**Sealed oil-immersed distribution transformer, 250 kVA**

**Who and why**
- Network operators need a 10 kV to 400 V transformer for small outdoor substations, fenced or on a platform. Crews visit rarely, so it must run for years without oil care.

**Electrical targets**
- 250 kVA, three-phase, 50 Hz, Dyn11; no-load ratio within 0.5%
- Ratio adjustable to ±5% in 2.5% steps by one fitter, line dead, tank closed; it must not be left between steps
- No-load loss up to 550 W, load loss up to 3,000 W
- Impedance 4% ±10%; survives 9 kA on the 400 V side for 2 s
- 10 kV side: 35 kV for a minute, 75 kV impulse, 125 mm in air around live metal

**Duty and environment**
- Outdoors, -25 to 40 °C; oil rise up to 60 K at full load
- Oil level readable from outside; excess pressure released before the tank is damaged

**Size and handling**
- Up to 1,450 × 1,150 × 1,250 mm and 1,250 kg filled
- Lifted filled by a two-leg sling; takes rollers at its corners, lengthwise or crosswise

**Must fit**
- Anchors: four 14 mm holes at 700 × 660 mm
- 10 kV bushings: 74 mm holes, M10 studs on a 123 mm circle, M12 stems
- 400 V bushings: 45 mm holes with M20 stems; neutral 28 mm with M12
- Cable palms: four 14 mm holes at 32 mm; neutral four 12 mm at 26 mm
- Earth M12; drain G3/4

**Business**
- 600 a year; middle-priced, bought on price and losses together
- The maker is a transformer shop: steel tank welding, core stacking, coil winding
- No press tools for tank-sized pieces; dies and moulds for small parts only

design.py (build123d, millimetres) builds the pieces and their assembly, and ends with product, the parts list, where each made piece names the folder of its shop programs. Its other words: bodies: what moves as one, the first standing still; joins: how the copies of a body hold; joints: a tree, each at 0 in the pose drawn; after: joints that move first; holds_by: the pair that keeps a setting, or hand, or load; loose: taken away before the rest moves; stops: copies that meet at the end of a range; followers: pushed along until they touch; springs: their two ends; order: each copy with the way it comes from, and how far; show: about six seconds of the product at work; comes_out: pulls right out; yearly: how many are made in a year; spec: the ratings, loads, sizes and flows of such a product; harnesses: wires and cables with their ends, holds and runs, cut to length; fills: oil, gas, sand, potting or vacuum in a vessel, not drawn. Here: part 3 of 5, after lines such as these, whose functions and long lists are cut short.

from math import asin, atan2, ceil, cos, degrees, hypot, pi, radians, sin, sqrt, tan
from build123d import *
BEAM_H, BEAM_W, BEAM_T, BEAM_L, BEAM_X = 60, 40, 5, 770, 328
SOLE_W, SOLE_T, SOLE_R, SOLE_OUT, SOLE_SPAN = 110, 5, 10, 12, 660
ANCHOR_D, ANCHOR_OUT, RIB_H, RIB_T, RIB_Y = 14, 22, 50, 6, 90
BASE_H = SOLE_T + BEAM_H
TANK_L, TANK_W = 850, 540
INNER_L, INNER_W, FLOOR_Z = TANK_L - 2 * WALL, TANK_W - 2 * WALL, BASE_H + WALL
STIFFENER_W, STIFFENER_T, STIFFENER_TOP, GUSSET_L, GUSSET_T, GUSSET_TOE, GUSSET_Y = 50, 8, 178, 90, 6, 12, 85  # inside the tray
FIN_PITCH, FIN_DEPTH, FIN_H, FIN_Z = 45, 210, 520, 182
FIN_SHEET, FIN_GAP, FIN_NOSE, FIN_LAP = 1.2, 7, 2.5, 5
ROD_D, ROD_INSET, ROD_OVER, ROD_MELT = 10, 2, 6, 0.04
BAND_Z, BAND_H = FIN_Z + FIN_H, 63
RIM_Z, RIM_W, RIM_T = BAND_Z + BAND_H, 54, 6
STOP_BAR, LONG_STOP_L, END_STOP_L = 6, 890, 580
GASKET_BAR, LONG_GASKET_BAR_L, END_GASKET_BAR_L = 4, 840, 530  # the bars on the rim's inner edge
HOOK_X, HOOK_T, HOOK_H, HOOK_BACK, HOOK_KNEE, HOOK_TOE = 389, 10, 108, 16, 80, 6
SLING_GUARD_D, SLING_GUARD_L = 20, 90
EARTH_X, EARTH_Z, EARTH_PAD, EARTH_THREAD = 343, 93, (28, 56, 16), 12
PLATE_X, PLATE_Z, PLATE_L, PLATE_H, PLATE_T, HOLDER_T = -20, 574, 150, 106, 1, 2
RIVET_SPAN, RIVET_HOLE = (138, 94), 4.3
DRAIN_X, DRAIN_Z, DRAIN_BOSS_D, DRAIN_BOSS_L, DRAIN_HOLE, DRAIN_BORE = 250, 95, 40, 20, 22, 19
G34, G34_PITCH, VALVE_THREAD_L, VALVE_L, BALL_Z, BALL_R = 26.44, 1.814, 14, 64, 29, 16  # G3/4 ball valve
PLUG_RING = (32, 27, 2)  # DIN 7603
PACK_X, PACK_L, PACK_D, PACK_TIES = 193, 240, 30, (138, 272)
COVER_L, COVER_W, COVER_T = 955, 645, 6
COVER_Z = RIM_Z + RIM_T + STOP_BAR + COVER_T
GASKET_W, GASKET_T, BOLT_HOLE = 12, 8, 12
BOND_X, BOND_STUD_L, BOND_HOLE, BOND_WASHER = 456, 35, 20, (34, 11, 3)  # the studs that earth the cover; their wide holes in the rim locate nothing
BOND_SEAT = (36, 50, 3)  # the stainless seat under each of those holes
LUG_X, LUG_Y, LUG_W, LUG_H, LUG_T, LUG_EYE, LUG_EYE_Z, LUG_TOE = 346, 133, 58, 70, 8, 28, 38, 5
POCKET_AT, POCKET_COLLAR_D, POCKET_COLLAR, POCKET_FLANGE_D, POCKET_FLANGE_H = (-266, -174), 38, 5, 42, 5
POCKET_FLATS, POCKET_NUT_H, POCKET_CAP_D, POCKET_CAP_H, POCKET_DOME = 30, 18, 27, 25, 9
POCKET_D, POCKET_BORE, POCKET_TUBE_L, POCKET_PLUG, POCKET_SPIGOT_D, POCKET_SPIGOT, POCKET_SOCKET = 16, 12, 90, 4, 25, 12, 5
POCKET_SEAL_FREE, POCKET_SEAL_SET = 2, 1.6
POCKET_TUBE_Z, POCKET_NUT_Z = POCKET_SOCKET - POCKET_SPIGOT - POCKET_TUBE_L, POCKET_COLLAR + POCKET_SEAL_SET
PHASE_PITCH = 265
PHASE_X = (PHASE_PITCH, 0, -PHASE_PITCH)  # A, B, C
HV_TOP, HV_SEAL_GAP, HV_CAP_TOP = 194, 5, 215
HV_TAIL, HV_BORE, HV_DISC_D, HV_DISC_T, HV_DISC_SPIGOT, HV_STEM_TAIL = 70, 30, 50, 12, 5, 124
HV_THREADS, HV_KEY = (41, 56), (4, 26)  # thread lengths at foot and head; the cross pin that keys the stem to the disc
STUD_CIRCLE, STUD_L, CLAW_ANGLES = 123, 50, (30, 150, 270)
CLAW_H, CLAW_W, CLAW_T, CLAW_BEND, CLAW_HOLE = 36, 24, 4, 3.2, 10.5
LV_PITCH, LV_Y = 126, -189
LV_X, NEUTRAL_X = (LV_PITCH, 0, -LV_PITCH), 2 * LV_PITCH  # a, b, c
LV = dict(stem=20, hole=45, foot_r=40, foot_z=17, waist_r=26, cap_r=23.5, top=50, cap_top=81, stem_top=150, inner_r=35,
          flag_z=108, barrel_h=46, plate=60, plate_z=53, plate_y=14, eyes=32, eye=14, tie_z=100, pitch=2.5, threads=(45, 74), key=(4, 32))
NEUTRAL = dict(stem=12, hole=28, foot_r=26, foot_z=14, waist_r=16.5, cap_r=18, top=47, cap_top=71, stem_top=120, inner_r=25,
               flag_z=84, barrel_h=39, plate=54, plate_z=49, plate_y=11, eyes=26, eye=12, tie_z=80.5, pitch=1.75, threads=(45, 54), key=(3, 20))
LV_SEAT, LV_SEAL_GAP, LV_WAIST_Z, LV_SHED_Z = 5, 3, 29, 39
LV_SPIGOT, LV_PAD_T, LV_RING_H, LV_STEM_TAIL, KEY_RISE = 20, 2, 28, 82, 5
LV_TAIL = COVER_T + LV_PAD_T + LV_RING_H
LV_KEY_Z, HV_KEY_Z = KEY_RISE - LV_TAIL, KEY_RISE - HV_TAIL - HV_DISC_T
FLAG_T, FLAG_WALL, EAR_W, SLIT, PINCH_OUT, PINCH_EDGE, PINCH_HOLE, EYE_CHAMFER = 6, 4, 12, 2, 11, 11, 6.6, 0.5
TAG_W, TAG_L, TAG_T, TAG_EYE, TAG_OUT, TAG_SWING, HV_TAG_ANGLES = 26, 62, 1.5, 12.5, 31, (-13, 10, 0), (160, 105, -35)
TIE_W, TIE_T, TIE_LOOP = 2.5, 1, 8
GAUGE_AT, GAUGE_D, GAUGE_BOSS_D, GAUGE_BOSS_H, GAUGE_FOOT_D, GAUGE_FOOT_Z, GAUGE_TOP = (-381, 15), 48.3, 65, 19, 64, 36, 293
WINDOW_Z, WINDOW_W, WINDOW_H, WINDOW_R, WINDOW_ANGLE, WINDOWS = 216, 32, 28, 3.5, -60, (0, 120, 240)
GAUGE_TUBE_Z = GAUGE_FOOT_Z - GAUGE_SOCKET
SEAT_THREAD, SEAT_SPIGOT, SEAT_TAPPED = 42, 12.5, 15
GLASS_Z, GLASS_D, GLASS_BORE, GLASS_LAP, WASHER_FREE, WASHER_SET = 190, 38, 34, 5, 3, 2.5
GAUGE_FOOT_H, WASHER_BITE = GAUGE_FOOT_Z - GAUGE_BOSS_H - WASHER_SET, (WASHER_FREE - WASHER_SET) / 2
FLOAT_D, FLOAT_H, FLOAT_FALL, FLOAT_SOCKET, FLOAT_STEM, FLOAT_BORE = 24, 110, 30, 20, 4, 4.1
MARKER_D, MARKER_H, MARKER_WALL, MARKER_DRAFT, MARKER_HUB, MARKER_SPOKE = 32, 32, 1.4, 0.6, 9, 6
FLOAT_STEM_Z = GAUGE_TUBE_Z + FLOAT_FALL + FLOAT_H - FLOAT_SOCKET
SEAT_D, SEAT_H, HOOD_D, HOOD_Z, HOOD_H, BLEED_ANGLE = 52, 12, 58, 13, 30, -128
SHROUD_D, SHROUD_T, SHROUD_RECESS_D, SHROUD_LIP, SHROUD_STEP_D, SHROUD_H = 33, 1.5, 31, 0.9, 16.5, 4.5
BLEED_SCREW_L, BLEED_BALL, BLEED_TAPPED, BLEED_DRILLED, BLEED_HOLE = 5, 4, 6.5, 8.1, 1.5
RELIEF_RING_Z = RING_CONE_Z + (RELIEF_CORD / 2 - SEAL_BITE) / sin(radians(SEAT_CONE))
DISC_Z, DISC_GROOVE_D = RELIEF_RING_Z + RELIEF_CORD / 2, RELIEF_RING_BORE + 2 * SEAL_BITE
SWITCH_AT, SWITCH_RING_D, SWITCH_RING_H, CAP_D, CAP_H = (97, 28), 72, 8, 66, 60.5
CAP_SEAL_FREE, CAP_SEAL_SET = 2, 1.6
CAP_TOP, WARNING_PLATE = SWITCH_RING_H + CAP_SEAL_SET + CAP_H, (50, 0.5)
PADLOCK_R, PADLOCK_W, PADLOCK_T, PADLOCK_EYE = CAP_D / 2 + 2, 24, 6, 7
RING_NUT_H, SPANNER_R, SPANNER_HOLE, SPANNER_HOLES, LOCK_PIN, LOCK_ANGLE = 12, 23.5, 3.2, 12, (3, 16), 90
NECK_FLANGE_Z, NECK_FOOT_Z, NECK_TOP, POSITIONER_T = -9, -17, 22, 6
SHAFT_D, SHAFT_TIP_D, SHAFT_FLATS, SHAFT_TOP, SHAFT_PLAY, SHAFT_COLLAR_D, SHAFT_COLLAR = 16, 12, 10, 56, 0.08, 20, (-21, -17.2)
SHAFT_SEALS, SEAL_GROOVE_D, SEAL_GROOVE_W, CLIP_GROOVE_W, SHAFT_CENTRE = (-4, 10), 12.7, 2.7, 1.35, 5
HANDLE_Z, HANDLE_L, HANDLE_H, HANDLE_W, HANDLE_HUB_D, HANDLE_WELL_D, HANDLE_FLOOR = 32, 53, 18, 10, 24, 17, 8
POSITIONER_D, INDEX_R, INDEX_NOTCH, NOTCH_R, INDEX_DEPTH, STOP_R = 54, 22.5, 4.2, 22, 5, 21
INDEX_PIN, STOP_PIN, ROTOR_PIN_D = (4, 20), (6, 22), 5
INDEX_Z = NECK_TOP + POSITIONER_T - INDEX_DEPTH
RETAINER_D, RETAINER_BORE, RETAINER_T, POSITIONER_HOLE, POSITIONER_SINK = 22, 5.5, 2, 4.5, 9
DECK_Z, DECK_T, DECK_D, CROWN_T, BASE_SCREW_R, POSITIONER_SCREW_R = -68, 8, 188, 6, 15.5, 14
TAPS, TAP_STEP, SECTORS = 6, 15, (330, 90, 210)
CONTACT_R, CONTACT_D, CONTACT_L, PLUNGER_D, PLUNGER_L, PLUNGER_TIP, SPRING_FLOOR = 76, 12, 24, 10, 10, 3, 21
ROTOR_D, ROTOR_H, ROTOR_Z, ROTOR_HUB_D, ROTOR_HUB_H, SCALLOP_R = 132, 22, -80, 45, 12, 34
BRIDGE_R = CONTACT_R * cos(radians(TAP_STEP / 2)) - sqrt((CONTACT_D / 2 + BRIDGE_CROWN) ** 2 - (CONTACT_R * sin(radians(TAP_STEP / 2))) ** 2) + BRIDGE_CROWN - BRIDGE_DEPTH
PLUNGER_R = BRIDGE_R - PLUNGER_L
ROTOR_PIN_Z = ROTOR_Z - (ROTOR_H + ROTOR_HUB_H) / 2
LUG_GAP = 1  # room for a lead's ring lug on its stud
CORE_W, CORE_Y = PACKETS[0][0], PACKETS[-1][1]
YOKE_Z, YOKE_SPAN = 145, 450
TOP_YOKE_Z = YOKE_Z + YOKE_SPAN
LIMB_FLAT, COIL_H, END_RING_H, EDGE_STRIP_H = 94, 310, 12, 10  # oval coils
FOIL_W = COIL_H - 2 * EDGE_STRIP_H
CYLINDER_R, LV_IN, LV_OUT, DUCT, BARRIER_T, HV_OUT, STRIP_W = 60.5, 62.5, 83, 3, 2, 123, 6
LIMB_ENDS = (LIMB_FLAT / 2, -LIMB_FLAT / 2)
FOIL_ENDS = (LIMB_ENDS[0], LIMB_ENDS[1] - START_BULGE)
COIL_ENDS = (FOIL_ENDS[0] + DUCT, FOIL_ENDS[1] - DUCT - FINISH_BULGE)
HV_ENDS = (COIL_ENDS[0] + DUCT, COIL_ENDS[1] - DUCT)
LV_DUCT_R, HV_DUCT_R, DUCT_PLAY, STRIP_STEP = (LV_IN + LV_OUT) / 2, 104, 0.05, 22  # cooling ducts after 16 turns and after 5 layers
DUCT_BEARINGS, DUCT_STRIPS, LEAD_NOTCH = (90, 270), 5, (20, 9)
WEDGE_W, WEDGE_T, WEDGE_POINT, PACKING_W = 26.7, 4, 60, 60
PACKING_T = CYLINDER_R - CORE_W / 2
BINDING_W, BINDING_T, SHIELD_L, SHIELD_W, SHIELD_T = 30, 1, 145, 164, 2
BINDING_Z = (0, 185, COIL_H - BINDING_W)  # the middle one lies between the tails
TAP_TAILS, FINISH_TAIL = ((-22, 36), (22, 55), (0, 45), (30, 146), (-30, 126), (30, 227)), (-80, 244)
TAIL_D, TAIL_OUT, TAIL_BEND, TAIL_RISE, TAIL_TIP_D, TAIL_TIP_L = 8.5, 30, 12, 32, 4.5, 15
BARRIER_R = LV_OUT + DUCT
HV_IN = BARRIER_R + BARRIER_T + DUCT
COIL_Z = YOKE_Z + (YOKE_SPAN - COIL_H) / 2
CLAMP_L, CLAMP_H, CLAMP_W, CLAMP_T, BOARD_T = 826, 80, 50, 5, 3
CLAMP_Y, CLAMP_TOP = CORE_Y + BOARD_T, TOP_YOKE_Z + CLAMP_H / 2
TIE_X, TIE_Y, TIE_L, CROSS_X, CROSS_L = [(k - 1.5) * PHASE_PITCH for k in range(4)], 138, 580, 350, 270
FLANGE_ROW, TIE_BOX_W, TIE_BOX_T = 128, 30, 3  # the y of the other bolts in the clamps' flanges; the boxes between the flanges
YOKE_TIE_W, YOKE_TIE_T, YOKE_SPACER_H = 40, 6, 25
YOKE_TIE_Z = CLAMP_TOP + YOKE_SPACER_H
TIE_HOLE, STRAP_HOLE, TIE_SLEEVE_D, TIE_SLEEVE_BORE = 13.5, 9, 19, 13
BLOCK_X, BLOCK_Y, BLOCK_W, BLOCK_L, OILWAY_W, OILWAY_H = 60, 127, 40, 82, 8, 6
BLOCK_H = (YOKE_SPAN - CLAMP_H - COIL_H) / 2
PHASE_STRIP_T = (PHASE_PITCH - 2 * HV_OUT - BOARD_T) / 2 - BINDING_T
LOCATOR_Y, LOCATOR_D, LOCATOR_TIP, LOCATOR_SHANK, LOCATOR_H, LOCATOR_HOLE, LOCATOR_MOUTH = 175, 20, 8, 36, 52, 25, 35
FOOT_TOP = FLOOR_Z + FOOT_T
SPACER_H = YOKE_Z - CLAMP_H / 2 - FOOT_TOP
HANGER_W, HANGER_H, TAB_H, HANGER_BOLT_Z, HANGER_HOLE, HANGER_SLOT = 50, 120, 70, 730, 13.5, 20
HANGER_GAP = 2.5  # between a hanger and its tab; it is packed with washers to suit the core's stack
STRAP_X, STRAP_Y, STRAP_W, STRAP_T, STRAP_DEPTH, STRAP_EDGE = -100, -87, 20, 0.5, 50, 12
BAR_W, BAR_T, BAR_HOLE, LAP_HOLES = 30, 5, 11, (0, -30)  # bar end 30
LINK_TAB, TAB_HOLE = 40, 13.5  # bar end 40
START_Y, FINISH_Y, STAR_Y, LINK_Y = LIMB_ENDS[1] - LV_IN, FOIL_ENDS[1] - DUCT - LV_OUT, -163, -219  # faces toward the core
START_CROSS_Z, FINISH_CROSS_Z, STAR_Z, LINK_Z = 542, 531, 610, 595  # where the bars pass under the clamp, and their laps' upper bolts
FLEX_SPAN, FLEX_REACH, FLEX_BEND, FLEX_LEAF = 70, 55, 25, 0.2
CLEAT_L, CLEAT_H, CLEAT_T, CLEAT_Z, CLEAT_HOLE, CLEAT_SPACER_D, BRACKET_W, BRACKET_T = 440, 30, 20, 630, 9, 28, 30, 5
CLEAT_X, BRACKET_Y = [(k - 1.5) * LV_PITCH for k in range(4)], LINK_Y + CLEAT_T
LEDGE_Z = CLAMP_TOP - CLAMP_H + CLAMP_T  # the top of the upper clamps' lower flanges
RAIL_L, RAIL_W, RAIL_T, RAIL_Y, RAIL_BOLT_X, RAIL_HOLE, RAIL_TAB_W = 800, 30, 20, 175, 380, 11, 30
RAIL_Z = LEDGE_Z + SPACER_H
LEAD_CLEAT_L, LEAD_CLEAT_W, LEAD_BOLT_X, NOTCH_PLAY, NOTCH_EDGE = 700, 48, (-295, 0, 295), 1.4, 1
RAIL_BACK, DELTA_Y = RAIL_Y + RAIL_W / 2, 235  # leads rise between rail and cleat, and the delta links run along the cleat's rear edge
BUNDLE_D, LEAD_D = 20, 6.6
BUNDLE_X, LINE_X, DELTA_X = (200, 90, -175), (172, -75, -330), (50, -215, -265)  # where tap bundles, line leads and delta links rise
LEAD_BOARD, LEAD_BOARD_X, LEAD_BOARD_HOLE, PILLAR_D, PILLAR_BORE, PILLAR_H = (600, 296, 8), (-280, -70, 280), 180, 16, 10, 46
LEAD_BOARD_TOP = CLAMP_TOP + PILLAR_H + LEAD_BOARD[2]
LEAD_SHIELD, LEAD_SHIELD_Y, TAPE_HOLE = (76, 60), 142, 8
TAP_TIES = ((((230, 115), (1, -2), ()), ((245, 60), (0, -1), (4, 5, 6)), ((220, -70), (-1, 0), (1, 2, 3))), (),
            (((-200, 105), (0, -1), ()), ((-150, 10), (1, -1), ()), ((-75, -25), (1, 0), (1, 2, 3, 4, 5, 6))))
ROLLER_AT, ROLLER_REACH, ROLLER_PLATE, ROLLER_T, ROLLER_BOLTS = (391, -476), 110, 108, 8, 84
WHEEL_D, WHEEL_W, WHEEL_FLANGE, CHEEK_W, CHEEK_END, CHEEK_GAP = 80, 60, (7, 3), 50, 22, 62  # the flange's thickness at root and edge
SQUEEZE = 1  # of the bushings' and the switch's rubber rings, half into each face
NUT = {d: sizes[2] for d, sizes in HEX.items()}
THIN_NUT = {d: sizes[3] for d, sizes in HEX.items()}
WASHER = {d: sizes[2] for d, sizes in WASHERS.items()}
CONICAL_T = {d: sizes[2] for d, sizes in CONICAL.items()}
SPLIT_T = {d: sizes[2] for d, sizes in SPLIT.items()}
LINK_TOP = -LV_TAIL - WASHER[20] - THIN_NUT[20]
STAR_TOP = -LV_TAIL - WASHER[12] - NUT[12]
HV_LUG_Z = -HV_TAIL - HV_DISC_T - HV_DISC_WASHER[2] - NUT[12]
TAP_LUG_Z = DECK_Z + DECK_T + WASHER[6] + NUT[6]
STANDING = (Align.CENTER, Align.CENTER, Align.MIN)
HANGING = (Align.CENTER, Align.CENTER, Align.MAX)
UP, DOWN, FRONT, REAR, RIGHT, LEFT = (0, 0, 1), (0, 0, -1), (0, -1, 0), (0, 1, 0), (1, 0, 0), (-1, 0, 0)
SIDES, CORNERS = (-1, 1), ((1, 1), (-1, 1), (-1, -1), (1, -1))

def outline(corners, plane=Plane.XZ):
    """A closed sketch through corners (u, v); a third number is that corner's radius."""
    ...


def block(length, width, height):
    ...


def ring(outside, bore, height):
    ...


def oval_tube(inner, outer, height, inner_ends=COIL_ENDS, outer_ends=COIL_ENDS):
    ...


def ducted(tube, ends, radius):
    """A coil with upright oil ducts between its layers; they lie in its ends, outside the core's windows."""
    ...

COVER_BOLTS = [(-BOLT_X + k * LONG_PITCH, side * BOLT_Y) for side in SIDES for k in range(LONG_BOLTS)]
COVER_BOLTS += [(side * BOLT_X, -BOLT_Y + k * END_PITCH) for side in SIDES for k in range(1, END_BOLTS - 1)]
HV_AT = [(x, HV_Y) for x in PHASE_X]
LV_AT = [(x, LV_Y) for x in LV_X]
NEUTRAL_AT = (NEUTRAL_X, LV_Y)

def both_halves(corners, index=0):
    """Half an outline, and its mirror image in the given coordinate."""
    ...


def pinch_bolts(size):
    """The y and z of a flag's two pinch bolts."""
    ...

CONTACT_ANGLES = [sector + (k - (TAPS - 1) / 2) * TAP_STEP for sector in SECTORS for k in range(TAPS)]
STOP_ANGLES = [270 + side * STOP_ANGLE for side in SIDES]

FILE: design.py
def make_earth_strap():
    """Its leg is tucked into the top yoke, and its eye is bolted to the clamp."""
    reach, t = FLANGE_ROW + STRAP_Y, STRAP_T
    with BuildPart() as piece:
        extrude(outline([(0, -STRAP_DEPTH), (0, t, 2 * t), (-reach - STRAP_EDGE, t), (-reach - STRAP_EDGE, 0), (-t, 0, t), (-t, -STRAP_DEPTH)], Plane.YZ), STRAP_W / 2, both=True)
        with Locations((0, -reach)):
            Hole(STRAP_HOLE / 2)
    return piece.part


# ---------------------------------------------------------------- Coils and insulation

def make_core_cylinder():
    return oval_tube(CYLINDER_R, LV_IN, COIL_H, LIMB_ENDS, LIMB_ENDS)


def pointed_strip(width, thickness):
    with BuildPart() as piece:
        extrude(outline(both_halves([(width / 4, 0), (width / 2, WEDGE_POINT), (width / 2, COIL_H)])), thickness / 2, both=True)
    return piece.part


def make_limb_wedge():
    """Driven in between limb and cylinder, point first: it presses the limb's strips together. Its edges bear in the round end, and are pared to suit the stack."""
    return pointed_strip(WEDGE_W, WEDGE_T)


def make_limb_packing():
    """Centres the coil on the limb's flat sides."""
    return pointed_strip(PACKING_W, PACKING_T)


def lv_tube(height):
    """The start bar lies in its bore and the finish bar in its outside, with all the turns and the duct between them."""
    with BuildPart() as piece:
        add(ducted(oval_tube(LV_IN, LV_OUT, height, LIMB_ENDS), FOIL_ENDS, LV_DUCT_R))
        with Locations((0, START_Y), (0, FINISH_Y - BAR_T)):
            Box(BAR_W, 2 * BAR_T, height, align=STANDING, mode=Mode.SUBTRACT)
    return piece.part


def make_lv_coil():
    """31 turns of foil 290 x 0.55 on paper 310 x 0.1, wound outward anticlockwise as seen from above;
    the bars are welded to its two ends, and tapered board beside each rounds the outline."""
    return lv_tube(FOIL_W)


def make_edge_strip():
    """The paper's margin, filled with a strip as thick as the foil: it covers the foil's edges and takes the blocks' pressure."""
    return lv_tube(EDGE_STRIP_H)


def make_duct_strip():
    return block(STRIP_W, DUCT, COIL_H)


def make_coil_barrier():
    return oval_tube(BARRIER_R + DUCT_PLAY, BARRIER_R + BARRIER_T, COIL_H)


def hv_tube(height):
    return ducted(oval_tube(HV_IN + DUCT_PLAY, HV_OUT, height, outer_ends=HV_ENDS), COIL_ENDS, HV_DUCT_R)


def tail_root(x, z):
    """Where a tail leaves the back of the HV winding."""
    return x, HV_ENDS[0] + sqrt(HV_OUT ** 2 - x ** 2), z


def coil_tail():
    """A loop of the winding's own wire, drawn out at the winder, wrapped in 2 of crepe paper and bent upward; its tip is bared for the lead."""
    with BuildPart() as piece:
        with BuildLine(Plane.YZ):
            FilletPolyline((-TAIL_D, 0), (TAIL_OUT, 0), (TAIL_OUT, TAIL_RISE - TAIL_TIP_L), radius=TAIL_BEND)
        with BuildSketch(Plane.XZ.offset(TAIL_D)):
            Circle(TAIL_D / 2)
        sweep()
        with Locations((0, TAIL_OUT, TAIL_RISE)):
            Cylinder(TAIL_TIP_D / 2, TAIL_TIP_L, align=HANGING)
    return piece.part


def make_hv_coil():
    """1,410 turns of enamelled wire 2.24, 120 to a layer, wound from the top of the first layer with the same hand as the foil.
    Taps 3 and 5 come out of the eleventh layer through lined gaps in the twelfth, which has the break, the other taps and the finish."""
    with BuildPart() as piece:
        add(hv_tube(COIL_H - 2 * END_RING_H))
        with Locations([tail_root(*tail) for tail in (*TAP_TAILS, FINISH_TAIL)]):
            add(coil_tail())
    return piece.part


def make_end_ring():
    """The winding's start comes up from the first layer through the notch at the back."""
    with BuildPart() as piece:
        add(hv_tube(END_RING_H))
        with BuildSketch():
            with Locations((0, COIL_ENDS[0] + HV_IN)):
                SlotOverall(*LEAD_NOTCH, rotation=90)
        extrude(amount=END_RING_H, mode=Mode.SUBTRACT)
    return piece.part


def make_coil_binding():
    """Glass tape, wound tight over the last layer."""
    return oval_tube(HV_OUT, HV_OUT + BINDING_T, BINDING_W, HV_ENDS, HV_ENDS)


def make_pressure_block():
    """The two grooves in the face that bears on the coil keep the ducts' mouths open."""
    with BuildPart() as piece:
        Box(BLOCK_W, BLOCK_L, BLOCK_H, align=HANGING)
        with GridLocations(2 * OILWAY_W, 0, 2, 1):
            Box(OILWAY_W, BLOCK_L, OILWAY_H, align=HANGING, mode=Mode.SUBTRACT)
    return piece.part


def make_yoke_shield():
    """Lies against the yoke in each window, between it and the coils' ends."""
    return block(SHIELD_L, SHIELD_W, SHIELD_T)


def make_tie_sleeve():
    """Covers a tie rod where it passes the HV coils."""
    return ring(TIE_SLEEVE_D, TIE_SLEEVE_BORE, YOKE_SPAN - CLAMP_H - 1)


def make_phase_barrier():
    return block(2 * CORE_Y, YOKE_SPAN - CORE_W - 2 * SHIELD_T, BOARD_T)


def make_phase_strip():
    return block(PHASE_STRIP_T, 2 * STRIP_W, COIL_H)


# ---------------------------------------------------------------- Bars and lead supports

START_RISER, FINISH_RISER = (START_Y, START_CROSS_Z, STAR_Y - BAR_T, STAR_Z), (FINISH_Y, FINISH_CROSS_Z, LINK_Y + BAR_T, LINK_Z)


def riser(coil_y, cross_z, lap_y, lap_z):
    """Runs up through the foil coil, out under the clamp and up again to a bolted lap."""
    t, cross, top = BAR_T, cross_z - COIL_Z, lap_z + BAR_W / 2 - COIL_Z
    with BuildPart() as piece:
        extrude(outline([(coil_y, 0), (coil_y, cross + t, 2 * t), (lap_y, cross + t, t), (lap_y, top), (lap_y - t, top),
                         (lap_y - t, cross, 2 * t), (coil_y - t, cross, t), (coil_y - t, 0)], Plane.YZ), BAR_W / 2, both=True)
        with Locations(Plane.XZ), Locations([(0, lap_z - COIL_Z + z) for z in LAP_HOLES]):
            Hole(BAR_HOLE / 2)
    return piece.part


def make_start_bar():
    return riser(*START_RISER)


def make_finish_bar():
    return riser(*FINISH_RISER)


def phase_link(phase):
    """From the finish bar's lap, at the origin, across and up to a tab under the bushing's stem."""
    shift, top = LV_X[phase] - PHASE_X[phase], COVER_Z + LINK_TOP - FLEX_SPAN - LINK_Z
    way, half, tab, t, reach = (1 if shift > 0 else -1), BAR_W / 2, LINK_TAB / 2, BAR_T, LV_Y - LINK_Y
    knee, foot = top - 3 * t, LAP_HOLES[-1] - half
    cranked = [(-way * half, foot, 3), (way * half, foot, 3), (way * half, -half, 5), (shift + way * tab, -half, 10), (shift + way * tab, knee),
               (shift - way * tab, knee), (shift - way * tab, half, 5), (-way * half, half, 3)]
    with BuildPart() as piece:
        extrude(outline(cranked if shift else both_halves([(tab, foot, 3), (tab, knee)])), t, dir=FRONT)
        extrude(outline([(0, knee), (0, top - t, t), (reach + tab, top - t), (reach + tab, top), (-t, top, 2 * t), (-t, knee)], Plane.YZ.offset(shift)), tab, both=True)
        with Locations(Plane.XZ), Locations([(0, z) for z in LAP_HOLES]):
            Hole(BAR_HOLE / 2)
        with Locations((shift, reach, top)):
            Hole(TAB_HOLE / 2)
    return piece.part


def make_link_a():
    return phase_link(0)


def make_link_b():
    return phase_link(1)


def make_link_c():
    return phase_link(2)


def make_star_bar():
    """Joins the three start bars; its leg rises to a tab under the neutral stem."""
    half, tab, t, top, reach = BAR_W / 2, LINK_TAB / 2, BAR_T, COVER_Z + STAR_TOP - FLEX_SPAN - STAR_Z, LV_Y - STAR_Y
    end, knee = PHASE_PITCH + half, top - 3 * t
    with BuildPart() as piece:
        extrude(outline([(-end, -half), (end, -half), (end, half, 3), (NEUTRAL_X + tab, half, 3), (NEUTRAL_X + tab, knee), (NEUTRAL_X - tab, knee),
                         (NEUTRAL_X - tab, half, 5), (-end, half, 3)]), t, dir=FRONT)
        with BuildSketch(Plane.XZ):
            with GridLocations(PHASE_PITCH, 0, 3, 1):
                RectangleRounded(BAR_W, half - LAP_HOLES[-1], 3, align=(Align.CENTER, Align.MAX))
        extrude(amount=t)
        extrude(outline([(0, knee), (0, top, 2 * t), (reach - tab, top), (reach - tab, top - t), (-t, top - t, t), (-t, knee)], Plane.YZ.offset(NEUTRAL_X)), tab, both=True)
        with Locations(Plane.XZ), Locations([(x, z) for x in PHASE_X for z in LAP_HOLES]):
            Hole(BAR_HOLE / 2)
        with Locations((NEUTRAL_X, reach, top)):
            Hole(TAB_HOLE / 2)
    return piece.part


def laminated_bow(size):
    """25 loose copper leaves of 0.2, press-welded at both ends: from a bar's tab, on z = 0, round to the stem above it.
    It follows the hangers' setting and the cover's breathing, so that the bushing takes no load from the core."""
    tab, t, inner, outer = LINK_TAB / 2, BAR_T, FLEX_BEND, FLEX_BEND + BAR_T
    with BuildPart() as piece:
        extrude(outline([(tab, 0), (tab, t), (t - FLEX_REACH, t, inner), (t - FLEX_REACH, FLEX_SPAN - t, inner), (tab, FLEX_SPAN - t),
                         (tab, FLEX_SPAN), (-FLEX_REACH, FLEX_SPAN, outer), (-FLEX_REACH, 0, outer)], Plane.YZ), tab, both=True)
        for z, diameter in ((t, TAB_HOLE), (FLEX_SPAN, size["stem"] + 1)):
            with Locations((0, 0, z)):
                Cylinder(diameter / 2, t, align=HANGING, mode=Mode.SUBTRACT)
    return piece.part


def make_phase_bow():
    return laminated_bow(LV)


def make_neutral_bow():
    return laminated_bow(NEUTRAL)


def make_bar_cleat():
    """A pair grips the three links against the forces of a short circuit."""
    with BuildPart() as piece:
        Box(CLEAT_L, CLEAT_H, CLEAT_T, align=STANDING)
        with Locations([(x, 0) for x in CLEAT_X]):
            Hole(CLEAT_HOLE / 2)
    return piece.part


def make_cleat_spacer():
    return ring(CLEAT_SPACER_D, CLEAT_HOLE, BAR_T)


def make_cleat_bracket():
    """Its foot is welded on the upper clamp's lower flange, and its leg carries the cleats."""
    t, reach, eye = BRACKET_T, -FLANGE_ROW - BRACKET_Y, CLEAT_Z - LEDGE_Z
    top = eye + CLEAT_H / 2
    with BuildPart() as piece:
        extrude(outline([(0, 0, 2 * t), (reach, 0), (reach, t), (t, t, t), (t, top), (0, top)], Plane.YZ), BRACKET_W / 2, both=True)
        with Locations(Plane.XZ), Locations((0, eye)):
            Hole(CLEAT_HOLE / 2)
    return piece.part


def make_rail_tab():
    reach, half = RAIL_Y - CLAMP_Y - CLAMP_W, RAIL_TAB_W / 2
    with BuildPart() as piece:
        extrude(outline([(-half, -reach), (half, -reach), (half, half, 8), (-half, half, 8)], Plane.XY), CLAMP_T, dir=UP)
        Hole(RAIL_HOLE / 2)
    return piece.part

LEAD_NOTCHES = sorted([(x, BUNDLE_D) for x in BUNDLE_X] + [(x, LEAD_D) for x in LINE_X + DELTA_X])


def make_lead_rail():
    """The leads are laid against its back, off the steel; the cleat's insulating bolts stand out of it."""
    with BuildPart() as piece:
        Box(RAIL_L, RAIL_W, RAIL_T, align=STANDING)
        with GridLocations(2 * RAIL_BOLT_X, 0, 2, 1):
            Hole(RAIL_HOLE / 2)
        with Locations(Plane.XZ), Locations([(x, RAIL_T / 2) for x in LEAD_BOLT_X]):
            Hole(CLEAT_HOLE / 2)
    return piece.part


def make_lead_cleat():
    """Goes onto the rail over the finished leads, so that none is threaded: an open notch with eased edges holds each lead and bundle."""
    with BuildPart() as piece:
        Box(LEAD_CLEAT_L, LEAD_CLEAT_W, RAIL_T, align=(Align.CENTER, Align.MIN, Align.MIN))
        with BuildSketch():
            for x, diameter in LEAD_NOTCHES:
                with Locations((x, 0)):
                    SlotOverall(2 * diameter, diameter + NOTCH_PLAY, rotation=90)
        extrude(amount=RAIL_T, mode=Mode.SUBTRACT)
        rims = piece.faces().filter_by(Plane.XY).edges()
        chamfer(rims.filter_by_position(Axis.Y, 1, BUNDLE_D + 1), NOTCH_EDGE)
        with Locations(Plane.XZ), Locations([(x, RAIL_T / 2) for x in LEAD_BOLT_X]):
            Hole(CLEAT_HOLE / 2)
    return piece.part


def make_lead_shield():
    """Under the rear clamp, over the lead from a coil's start."""
    return block(*LEAD_SHIELD, BOARD_T)


def make_lead_board():
    """Covers the yoke and the tie rods' ends round the switch; the tap bundles are taped down on it through pairs of holes."""
    length, width, thickness = LEAD_BOARD
    with BuildPart() as piece:
        with BuildSketch():
            Rectangle(length, width)
            with Locations(SWITCH_AT):
                Circle(LEAD_BOARD_HOLE / 2, mode=Mode.SUBTRACT)
            with Locations([(x, side * FLANGE_ROW) for x in LEAD_BOARD_X for side in SIDES]):
                Circle(STRAP_HOLE / 2, mode=Mode.SUBTRACT)
            with Locations([Pos(*place) * Rot(0, 0, degrees(atan2(way[1], way[0]))) for ties in TAP_TIES for place, way, _ in ties]):
                with GridLocations(0, BUNDLE_D + TAPE_HOLE, 1, 2):
                    Circle(TAPE_HOLE / 2, mode=Mode.SUBTRACT)
        extrude(amount=thickness)
    return piece.part


def make_board_pillar():
    return ring(PILLAR_D, PILLAR_BORE, PILLAR_H)


# ---------------------------------------------------------------- Where the copies stand

def at(x, y, z, way=UP, turn=0):
    """A place with the piece's z along way, turned about it; on a level way the piece's y points up."""
    across = (-way[1], way[0], 0) if way[2] == 0 else RIGHT
    return Plane((x, y, z), across, way).location * Rot(0, 0, turn)


def on_cover(centres, height, way=UP, turn=0):
    return [at(x, y, COVER_Z + height, way, turn) for x, y in centres]


def along(places, *heights):
    """The places shifted along their own z, once for each height."""
    return [place * Pos(0, 0, height) for height in heights for place in places]


def behind(places, *depths):
    """The places shifted back along their own z and turned over, for the far side of a joint."""
    return [place * Pos(0, 0, -depth) * Rot(180, 0, 0) for depth in depths for place in places]


def in_switch(height, way=UP, turn=0):
    return on_cover([SWITCH_AT], height, way, turn)


def round_switch(radius, angles, height, way=UP):
    return [at(*SWITCH_AT, COVER_Z + height, turn=angle) * at(radius, 0, 0, way) for angle in angles]


def in_gauge(height, turn=0):
    return on_cover([GAUGE_AT], height, turn=turn)


def cross_pins(seats, key, height):
    return [seat * at(0, -key[1] / 2, height, REAR) for seat in seats]


def duct_strips(radius):
    spots = [(0, 90), (0, 270)] + [(y, bearing - 90 + 45 * (k - 1.5)) for y, bearing in zip(COIL_ENDS, DUCT_BEARINGS) for k in range(4)]
    return [at(x, y, COIL_Z, turn=angle) * Pos(0, radius + DUCT / 2) for x in PHASE_X for y, angle in spots]


def cooling_strips(ends, radius):
    spots = [(y, bearing + (k - (DUCT_STRIPS - 1) / 2) * STRIP_STEP) for y, bearing in zip(ends, DUCT_BEARINGS) for k in range(DUCT_STRIPS)]
    return [at(x, y, COIL_Z, turn=angle - 90) * Pos(0, radius + DUCT / 2) for x in PHASE_X for y, angle in spots]


LONG_SIDES, END_SIDES = (Rot(0, 0, 180), Rot(0, 0, 0)), (Rot(0, 0, -90), Rot(0, 0, 90))  # front, rear; right, left
NOSE_Y, NOSE_X = TANK_W / 2 + FIN_DEPTH, TANK_L / 2 + FIN_DEPTH
ROD_Z = (FIN_Z + ROD_INSET, BAND_Z - ROD_INSET)
PACK_Y, PACK_DROP = -NOSE_Y - PACK_D / 2, sqrt(PACK_D * ROD_D)
VALVE_Y = TANK_W / 2 + DRAIN_BOSS_L
TIE_SPAN, TAG_HANG = hypot(TAG_OUT, TIE_LOOP + TIE_T / 2), TIE_W - TAG_EYE / 2 + 0.15

earth_seats = [side * at(-EARTH_X, TANK_W / 2 + EARTH_PAD[2], EARTH_Z, REAR) for side in LONG_SIDES]
plate_seat = at(PLATE_X, -NOSE_Y, PLATE_Z, FRONT)
axle = at(*ROLLER_AT, ROLLER_PLATE / 2, FRONT)
roller_seat = at(ROLLER_AT[0] - ROLLER_REACH, ROLLER_AT[1], ROLLER_PLATE / 2, RIGHT)
roller_bolt_seats = [roller_seat * Pos(u * ROLLER_BOLTS / 2, v * ROLLER_BOLTS / 2) for u, v in CORNERS]
fork = CHEEK_GAP / 2 + ROLLER_T
bolt_seats, hv_seats, lv_seats, neutral_seat = (on_cover(centres, 0) for centres in (COVER_BOLTS, HV_AT, LV_AT, [NEUTRAL_AT]))
bond_seats = on_cover([(side * BOND_X, 0) for side in SIDES], 0)
rim_seats, bond_backs = behind(bolt_seats, COVER_Z - RIM_Z), behind(bond_seats, COVER_Z - RIM_Z + BOND_SEAT[2])
stud_seats = [seat * Rot(0, 0, angle) * Pos(STUD_CIRCLE / 2, 0) for seat in hv_seats for angle in CLAW_ANGLES]
hv_stem_seats = on_cover(HV_AT, 0, turn=90)
hv_lock = HV_CAP_TOP + WASHER[12] + NUT[12]
hv_terminal = hv_lock + WASHER[12] + THIN_NUT[12]
pinch_seats = [seat * at(-EAR_W / 2, y, size["flag_z"] + z, LEFT, 30) for seats, size in ((lv_seats, LV), (neutral_seat, NEUTRAL)) for seat in seats for y, z in pinch_bolts(size)]
neutral_tie = on_cover([NEUTRAL_AT], NEUTRAL["tie_z"], turn=-68)
phase_tags = [at(x, y - TAG_OUT + TAG_T / 2, COVER_Z + LV["tie_z"] + TAG_HANG, FRONT, swing) for (x, y), swing in zip(LV_AT, TAG_SWING)]
contact_seats = round_switch(CONTACT_R, CONTACT_ANGLES, 0)
bleed_seat = [in_gauge(GAUGE_TOP, BLEED_ANGLE)[0] * at(SEAT_D / 2, 0, SEAT_H / 2, RIGHT)]
coil_seats = [at(x, 0, COIL_Z) for x in PHASE_X]
inner_strips, outer_strips = duct_strips(LV_OUT), duct_strips(BARRIER_R + BARRIER_T)
lv_strips, hv_strips = cooling_strips(FOIL_ENDS, LV_DUCT_R), cooling_strips(COIL_ENDS, HV_DUCT_R)
cross_seats = [at(side * CROSS_X, -CLAMP_Y - CLAMP_T, z, FRONT) for z in (YOKE_Z, TOP_YOKE_Z) for side in SIDES]
cross_grip, tie_grip = 2 * (CLAMP_Y + CLAMP_T), YOKE_SPAN + CLAMP_H
tie_seats = [at(x, side * TIE_Y, CLAMP_TOP) for side in SIDES for x in TIE_X]
foot_seats = [at(x, side * FLANGE_ROW, YOKE_Z - CLAMP_H / 2 + CLAMP_T) for side in SIDES for x in PHASE_X]
yoke_tie_seats, yoke_tie_grip = [at(0, side * FLANGE_ROW, YOKE_TIE_Z + YOKE_TIE_T) for side in SIDES], YOKE_TIE_T + YOKE_SPACER_H + CLAMP_T
board_seats = [at(x, side * FLANGE_ROW, LEAD_BOARD_TOP) for side in SIDES for x in LEAD_BOARD_X]
hanger_seats = [at(u * LUG_X, v * (LUG_Y + LUG_T / 2), HANGER_BOLT_Z, (0, v, 0)) for u, v in CORNERS]
strap_seat = [at(STRAP_X, -FLANGE_ROW, CLAMP_TOP + STRAP_T)]
lap_seats = [at(x, y, top + z, FRONT) for y, top in ((LINK_Y - BAR_T, LINK_Z), (STAR_Y - 2 * BAR_T, STAR_Z)) for x in PHASE_X for z in LAP_HOLES]
bow_seats = along(lv_seats, LINK_TOP - FLEX_SPAN) + along(neutral_seat, STAR_TOP - FLEX_SPAN)
cleat_seats, cleat_grip = [at(x, LINK_Y - BAR_T - CLEAT_T, CLEAT_Z, FRONT) for x in CLEAT_X], 2 * CLEAT_T + BAR_T
cleat_backs = behind(cleat_seats[1:3], cleat_grip) + behind(cleat_seats[::3], cleat_grip + BRACKET_T)
rail_seats = [at(side * RAIL_BOLT_X, RAIL_Y, RAIL_Z + RAIL_T) for side in SIDES]
lead_bolt_seats = [at(x, RAIL_BACK + LEAD_CLEAT_W, RAIL_Z + RAIL_T / 2, REAR) for x in LEAD_BOLT_X]

PLACES = {
    # Base and tank
    "Beam": [side * Pos(BEAM_X, 0, SOLE_T) for side in LONG_SIDES],
    "Sole plate": [side * Pos(BEAM_X + SOLE_OUT, end * SOLE_SPAN / 2) for side in LONG_SIDES for end in SIDES],
    "Floor rib": [at(0, side * RIB_Y, BASE_H - RIB_H) for side in SIDES],
    "Tray": [at(0, 0, BASE_H)],
    "Tray end": [side * at(0, INNER_L / 2, FLOOR_Z, REAR) for side in END_SIDES],
    "Side stiffener": [side * Pos(0, (INNER_W - STIFFENER_W) / 2, STIFFENER_TOP - STIFFENER_T) for side in LONG_SIDES],
    "End gusset": [end * Pos(side * GUSSET_Y, INNER_L / 2, FLOOR_Z) for end in END_SIDES for side in SIDES],
    "Corner post": [at(u * TANK_L / 2, v * TANK_W / 2, FIN_Z, turn=90 * k) for k, (u, v) in enumerate(CORNERS)],
    "Long band": [side * at(0, INNER_W / 2, BAND_Z + BAND_H / 2, REAR) for side in LONG_SIDES],
    "End band": [side * at(0, INNER_L / 2, BAND_Z + BAND_H / 2, REAR) for side in END_SIDES],
    "Long rim": [side * Pos(0, INNER_W / 2, RIM_Z) for side in LONG_SIDES],
    "End rim": [side * Pos(0, INNER_L / 2, RIM_Z) for side in END_SIDES],
    "Long stop bar": [side * Pos(0, INNER_W / 2 + RIM_W - STOP_BAR / 2, RIM_Z + RIM_T) for side in LONG_SIDES],
    "End stop bar": [side * Pos(0, INNER_L / 2 + RIM_W - STOP_BAR / 2, RIM_Z + RIM_T) for side in END_SIDES],
    "Long gasket bar": [side * Pos(0, (INNER_W + GASKET_BAR) / 2, RIM_Z + RIM_T) for side in LONG_SIDES],
    "End gasket bar": [side * Pos(0, (INNER_L + GASKET_BAR) / 2, RIM_Z + RIM_T) for side in END_SIDES],
    "Stud seat": along(bond_backs, -BOND_SEAT[2]),
    "Long fin wall": [side * Pos(0, TANK_W / 2, FIN_Z - FIN_LAP) for side in LONG_SIDES],
    "End fin wall": [side * Pos(0, TANK_L / 2, FIN_Z - FIN_LAP) for side in END_SIDES],
    "Long fin rod": [side * at(0, NOSE_Y + ROD_D / 2 - ROD_MELT, z, RIGHT) for side in LONG_SIDES for z in ROD_Z],
    "End fin rod": [side * at(0, NOSE_X + ROD_D / 2 - ROD_MELT, z, RIGHT) for side in END_SIDES for z in ROD_Z],
    "Lifting hook": [side * Pos(-HOOK_X, TANK_W / 2, RIM_Z) for side in LONG_SIDES],
    "Sling guard": [side * Pos(-HOOK_X, y, z) for y, z in ((INNER_W / 2 + RIM_W, RIM_Z), (COVER_W / 2, COVER_Z - COVER_T + SLING_GUARD_D / 2)) for side in LONG_SIDES],
    "Locator": [at(u * PHASE_PITCH, v * LOCATOR_Y, FLOOR_Z) for u, v in CORNERS],
    "Earth pad": along(earth_seats, -EARTH_PAD[2]),
    "Earth washer": earth_seats,
    "Earth spring washer": along(earth_seats, WASHER[12]),
    "Earth bolt": along(earth_seats, WASHER[12] + SPLIT_T[12]),
    "Drain boss": [at(DRAIN_X, TANK_W / 2, DRAIN_Z, REAR)],
    "Drain valve": [at(DRAIN_X, VALVE_Y, DRAIN_Z, REAR)],
    "Drain lever": [at(DRAIN_X, VALVE_Y + BALL_Z, DRAIN_Z, turn=180)],
    "Plug ring": [at(DRAIN_X, VALVE_Y + VALVE_L, DRAIN_Z, REAR)],
    "Drain plug": [at(DRAIN_X, VALVE_Y + VALVE_L + PLUG_RING[2], DRAIN_Z, REAR)],
    "Plate holder": [plate_seat],
    "Rating plate": along([plate_seat], HOLDER_T),
    "Plate rivet": [plate_seat * Pos(u * RIVET_SPAN[0] / 2, v * RIVET_SPAN[1] / 2, HOLDER_T + PLATE_T) for u, v in CORNERS],
    "Thermometer": [at(PACK_X, PACK_Y, ROD_Z[1] - PACK_DROP, RIGHT)],
    "Thermometer tie": [at(x, PACK_Y, ROD_Z[1] - PACK_DROP, RIGHT, degrees(atan2(PACK_DROP, (PACK_D - ROD_D) / 2))) for x in PACK_TIES],
    # Transport roller
    "Roller plate": along([roller_seat], -ROLLER_T),
    "Roller cheek": along([axle], CHEEK_GAP / 2, -fork),
    "Roller wheel": [axle],
    "Roller sleeve": along([axle], -CHEEK_GAP / 2),
    "Axle washer": along([axle], fork) + behind([axle], fork),
    "Axle bolt": along([axle], fork + WASHER[12]),
    "Axle nut": behind([axle], fork + WASHER[12]),
    "Roller bolt": roller_bolt_seats,
    "Roller washer": behind(roller_bolt_seats, ROLLER_T),
    "Roller nut": behind(roller_bolt_seats, ROLLER_T + WASHER[8]),
    # Cover
    "Cover": on_cover([(0, 0)], -COVER_T),
    "Phase flux break": on_cover(LV_AT[1:], -COVER_T),
    "Neutral flux break": on_cover(LV_AT[:1], -COVER_T),
    "Cover gasket": [at(0, 0, RIM_Z + RIM_T - (GASKET_T - STOP_BAR) / 2)],
    "Cover washer": bolt_seats,
    "Cover bolt": along(bolt_seats, WASHER[10]),
    "Cover spring washer": rim_seats,
    "Cover nut": along(rim_seats, CONICAL_T[10]),
    "Bolt cap": bolt_seats,
    "Earth stud": behind(bond_seats, COVER_T),
    "Stud washer": bond_backs,
    "Stud spring washer": along(bond_backs, BOND_WASHER[2]),
    "Stud nut": along(bond_backs, BOND_WASHER[2] + CONICAL_T[10]),
    "Lifting lug": on_cover([(u * LUG_X, v * LUG_Y) for u, v in CORNERS], 0),
    "Cover tab": on_cover([(u * LUG_X, v * LUG_Y) for u, v in CORNERS], -COVER_T),
    "Thermometer pocket": on_cover([POCKET_AT], 0),
    "Pocket tube": on_cover([POCKET_AT], POCKET_TUBE_Z),
    "Pocket plug": on_cover([POCKET_AT], POCKET_TUBE_Z - POCKET_PLUG),
    "Pocket gasket": on_cover([POCKET_AT], POCKET_COLLAR - (POCKET_SEAL_FREE - POCKET_SEAL_SET) / 2),
    "Pocket nut": on_cover([POCKET_AT], POCKET_NUT_Z, turn=30),
    "Pocket cap": on_cover([POCKET_AT], POCKET_NUT_Z + POCKET_NUT_H),
    # High-voltage bushings
    "HV gasket": along(hv_seats, -SQUEEZE / 2),
    "HV porcelain": hv_seats,
    "HV seal": along(hv_seats, HV_TOP - SQUEEZE / 2),
    "HV stop ring": along(hv_seats, HV_TOP),
    "HV cap": along(hv_seats, HV_TOP + HV_SEAL_GAP),
    "HV stem": along(hv_stem_seats, -HV_STEM_TAIL),
    "HV stem pin": cross_pins(hv_stem_seats, HV_KEY, HV_KEY_Z),
    "HV disc": behind(hv_seats, HV_TAIL),
    "HV disc washer": behind(hv_seats, HV_TAIL + HV_DISC_T),
    "HV washer": along(hv_seats, HV_CAP_TOP, hv_lock),
    "HV nut": along(hv_seats, HV_CAP_TOP + WASHER[12]) + behind(hv_seats, -HV_LUG_Z - NUT[12], 2 * LUG_GAP - HV_LUG_Z),
    "HV lock nut": behind(hv_seats, 2 * LUG_GAP - HV_LUG_Z + NUT[12]),
    "HV terminal nut": along(hv_seats, hv_terminal - THIN_NUT[12], hv_terminal + TAG_T),
    "HV tag": [seat * at(0, 0, hv_terminal, turn=angle + 90) for seat, angle in zip(hv_seats, HV_TAG_ANGLES)],
    "Claw stud": stud_seats,
    "Red claw": stud_seats[0:3],
    "Yellow claw": stud_seats[3:6],
    "Blue claw": stud_seats[6:9],
    "Claw washer": along(stud_seats, CLAW_H),
    "Claw nut": along(stud_seats, CLAW_H + SPLIT_T[10]),
    # Low-voltage bushings
    **{f"{kind} {piece}": along(seats, height) for kind, seats, size in (("LV", lv_seats, LV), ("Neutral", neutral_seat, NEUTRAL)) for piece, height in (
        ("gasket", -SQUEEZE / 2), ("porcelain", 0), ("seal", size["top"] - SQUEEZE / 2), ("cap", size["top"] + LV_SEAL_GAP), ("pad", -COVER_T - LV_PAD_T),
        ("inner ring", -LV_TAIL), ("stem", -LV_STEM_TAIL), ("flag", size["flag_z"]))},
    "LV stem pin": cross_pins(lv_seats, LV["key"], LV_KEY_Z),
    "Neutral stem pin": cross_pins(neutral_seat, NEUTRAL["key"], LV_KEY_Z),
    "LV washer": along(lv_seats, LV["cap_top"]) + behind(lv_seats, LV_TAIL, BAR_T - LINK_TOP),
    "LV nut": along(lv_seats, LV["cap_top"] + WASHER[20]) + behind(lv_seats, LV_TAIL + WASHER[20], BAR_T - LINK_TOP + WASHER[20]),
    "LV lock nut": behind(lv_seats, BAR_T - LINK_TOP + WASHER[20] + THIN_NUT[20]),
    "Neutral washer": along(neutral_seat, NEUTRAL["cap_top"]) + behind(neutral_seat, LV_TAIL, BAR_T - STAR_TOP),
    "Neutral nut": behind(neutral_seat, LV_TAIL + WASHER[12], BAR_T - STAR_TOP + WASHER[12]),
    "Neutral lock nut": behind(neutral_seat, BAR_T - STAR_TOP + WASHER[12] + NUT[12]),
    "Neutral top nut": along(neutral_seat, NEUTRAL["cap_top"] + WASHER[12]),
    "Pinch bolt": pinch_seats,
    "Pinch washer": behind(pinch_seats, EAR_W),
    "Pinch nut": behind(pinch_seats, EAR_W + CONICAL_T[6]),
    "Tag tie": on_cover(LV_AT, LV["tie_z"], turn=degrees(atan2(-TAG_OUT, -TIE_LOOP - TIE_T / 2))),
    "Neutral tag tie": neutral_tie,
    "Yellow tag": phase_tags[0:1],
    "Green tag": phase_tags[1:2],
    "Red tag": phase_tags[2:3],
    "Neutral tag": [neutral_tie[0] * at(TIE_SPAN + TIE_LOOP + TIE_T / 2, TAG_T / 2, TAG_HANG - 0.1, FRONT)],
    # Oil gauge and relief valve
    "Gauge boss": in_gauge(0),
    "Gauge gasket": in_gauge(GAUGE_BOSS_H - WASHER_BITE),
    "Gauge foot": in_gauge(GAUGE_BOSS_H + WASHER_SET),
    "Gauge tube": in_gauge(GAUGE_TUBE_Z, WINDOW_ANGLE),
    "Glass gasket": in_gauge(GLASS_Z - WASHER_BITE) + behind(in_gauge(GAUGE_TOP), SEAT_SPIGOT - WASHER_BITE),
    "Sight glass": in_gauge(GLASS_Z + WASHER_SET),
    "Float": in_gauge(GAUGE_TUBE_Z + FLOAT_FALL),
    "Float stem": in_gauge(FLOAT_STEM_Z),
    "Blue marker": in_gauge(WINDOW_Z - MARKER_H / 2),
    "Red marker": in_gauge(WINDOW_Z + MARKER_H / 2),
    "Valve seat": in_gauge(GAUGE_TOP, BLEED_ANGLE),
    "Bleed ball": along(bleed_seat, -BLEED_SCREW_L - BLEED_BALL / 2),
    "Bleed screw": bleed_seat,
    "Relief seal": in_gauge(GAUGE_TOP + RELIEF_RING_Z),
    "Relief disc": in_gauge(GAUGE_TOP + DISC_Z),
    "Seal shroud": in_gauge(GAUGE_TOP + DISC_Z),
    "Relief spring": in_gauge(GAUGE_TOP + DISC_Z + SHROUD_T),
    "Relief cap": in_gauge(GAUGE_TOP + HOOD_Z),
    # Tap switch
    "Switch ring": in_switch(0),
    "Switch gasket": in_switch(NECK_FLANGE_Z - SQUEEZE / 2),
    "Switch neck": in_switch(0),
    "Ring nut": in_switch(SWITCH_RING_H),
    "Positioner": in_switch(NECK_TOP),
    "Positioner screw": round_switch(POSITIONER_SCREW_R, (0, 180), NECK_TOP + POSITIONER_T),
    "Stop pin": round_switch(STOP_R, STOP_ANGLES, NECK_TOP),
    "Lock pin": round_switch(SPANNER_R, [LOCK_ANGLE], NECK_TOP + POSITIONER_T - LOCK_PIN[1]),
    "Switch shaft": in_switch(0),
    "Shaft O-ring": along(in_switch(0), *SHAFT_SEALS),
    "Shaft clip": in_switch(NECK_TOP + POSITIONER_T, turn=-90),
    "Tap handle": in_switch(HANDLE_Z),
    "Index pin": round_switch(INDEX_R, [270], INDEX_Z),
    "Handle spring": in_switch(HANDLE_Z + HANDLE_FLOOR),
    "Handle retainer": in_switch(SHAFT_TOP),
    "Handle screw": in_switch(SHAFT_TOP + RETAINER_T),
    "Cap gasket": in_switch(SWITCH_RING_H),
    "Switch cap": in_switch(SWITCH_RING_H + CAP_SEAL_SET),
    "Warning plate": in_switch(CAP_TOP),
    "Padlock lug": round_switch(PADLOCK_R, [0], 0),
    "Switch base": in_switch(0),
    "Base washer": round_switch(BASE_SCREW_R, SECTORS, NECK_FOOT_Z - CROWN_T, DOWN),
    "Base screw": round_switch(BASE_SCREW_R, SECTORS, NECK_FOOT_Z - CROWN_T - CONICAL_T[5], DOWN),
    "Fixed contact": along(contact_seats, DECK_Z),
    "Contact washer": along(contact_seats, DECK_Z + DECK_T),
    "Tap lug washer": along(contact_seats, TAP_LUG_Z + LUG_GAP),
    "Contact nut": along(contact_seats, TAP_LUG_Z - NUT[6], TAP_LUG_Z + LUG_GAP + CONICAL_T[6]),
    "Rotor": in_switch(ROTOR_Z),
    "Rotor pin": cross_pins(in_switch(0), (ROTOR_PIN_D, ROTOR_HUB_D), ROTOR_PIN_Z),
    "Contact bridge": round_switch(BRIDGE_R, SECTORS, ROTOR_Z),
    "Contact pin": round_switch(PLUNGER_R, SECTORS, ROTOR_Z, RIGHT),
    "Contact spring": round_switch(SPRING_FLOOR, SECTORS, ROTOR_Z, RIGHT),
    # Core and its frame
    "Bottom yoke": [at(0, 0, YOKE_Z)],
    "Top yoke": [at(0, 0, TOP_YOKE_Z)],
    "Outer limb": [side * Pos(-PHASE_PITCH, 0, YOKE_Z + YOKE_SPAN / 2) * Rot(0, 0, 180) for side in LONG_SIDES],
    "Centre limb": [at(0, 0, YOKE_Z + YOKE_SPAN / 2)],
    "Yoke pad": [side * at(0, CORE_Y, z, REAR) for z in (YOKE_Z, TOP_YOKE_Z) for side in LONG_SIDES],
    "Lower clamp": [side * Pos(0, CLAMP_Y, YOKE_Z - CLAMP_H / 2) for side in LONG_SIDES],
    "Upper clamp": [side * Pos(0, CLAMP_Y, CLAMP_TOP - CLAMP_H) for side in LONG_SIDES],
    "Tie box": [at(x, side * (CLAMP_Y + (CLAMP_W + CLAMP_T) / 2), z - CLAMP_H / 2 + CLAMP_T) for z in (YOKE_Z, TOP_YOKE_Z) for side in SIDES for x in TIE_X],
    "Yoke tie": [at(0, 0, YOKE_TIE_Z)],
    "Yoke tie pad": [at(0, 0, YOKE_TIE_Z, DOWN)],
    "Yoke tie spacer": along(yoke_tie_seats, -YOKE_TIE_T - YOKE_SPACER_H),
    "Yoke tie bolt": yoke_tie_seats,
    "Yoke tie washer": behind(yoke_tie_seats, yoke_tie_grip),
    "Yoke tie nut": behind(yoke_tie_seats, yoke_tie_grip + CONICAL_T[12]),
    "Cross rod": along(cross_seats, (CROSS_L - cross_grip) / 2),
    "Cross washer": cross_seats + behind(cross_seats, cross_grip),
    "Cross nut": along(cross_seats, WASHER[12]) + behind(cross_seats, cross_grip + WASHER[12]),
    "Cross lock nut": along(cross_seats, WASHER[12] + NUT[12]) + behind(cross_seats, cross_grip + WASHER[12] + NUT[12]),
    "Tie rod": along(tie_seats, (TIE_L - tie_grip) / 2),
    "Tie sleeve": along(tie_seats, -YOKE_SPAN),
    "Tie washer": tie_seats + behind(tie_seats, tie_grip),
    "Tie nut": along(tie_seats, CONICAL_T[12]) + behind(tie_seats, tie_grip + CONICAL_T[12]),
    "Tie lock nut": along(tie_seats, CONICAL_T[12] + NUT[12]) + behind(tie_seats, tie_grip + CONICAL_T[12] + NUT[12]),
    "Core foot": [at(x, 0, FLOOR_Z) for x in PHASE_X],
    "Foot pad": [at(x, 0, FOOT_TOP) for x in PHASE_X],
    "Foot spacer": along(foot_seats, -CLAMP_T - SPACER_H),
    "Foot washer": foot_seats,
    "Foot bolt": along(foot_seats, CONICAL_T[12]),
    "Hanger": [at(u * LUG_X, v * (LUG_Y - LUG_T - HANGER_GAP), CLAMP_TOP) for u, v in CORNERS],

    "Hanger bolt": hanger_seats,
    "Hanger packing": behind(hanger_seats, LUG_T),
    "Hanger washer": behind(hanger_seats, 2 * LUG_T + HANGER_GAP),
    "Hanger nut": behind(hanger_seats, 2 * LUG_T + HANGER_GAP + CONICAL_T[12]),
    "Earth strap": [at(STRAP_X, STRAP_Y, CLAMP_TOP)],
    "Strap washer": strap_seat,
    "Strap bolt": along(strap_seat, WASHER[8]),
    "Strap spring washer": behind(strap_seat, STRAP_T + CLAMP_T),
    "Strap nut": behind(strap_seat, STRAP_T + CLAMP_T + CONICAL_T[8]),
    # Coils and insulation
    "Core cylinder": coil_seats,
    "Limb wedge": [seat * Pos(0, side * (CORE_Y + WEDGE_T / 2)) for seat in coil_seats for side in SIDES],
    "Limb packing": [seat * at(side * (CORE_W + PACKING_T) / 2, 0, 0, turn=90) for seat in coil_seats for side in SIDES],
    "LV coil": along(coil_seats, EDGE_STRIP_H),
    "Edge strip": along(coil_seats, 0, COIL_H - EDGE_STRIP_H),
    "Duct strip": inner_strips + outer_strips + lv_strips + hv_strips,
    "Coil barrier": coil_seats,
    "HV coil": along(coil_seats, END_RING_H),
    "End ring": along(coil_seats, 0, COIL_H - END_RING_H),
    "Coil binding": along(coil_seats, *BINDING_Z),
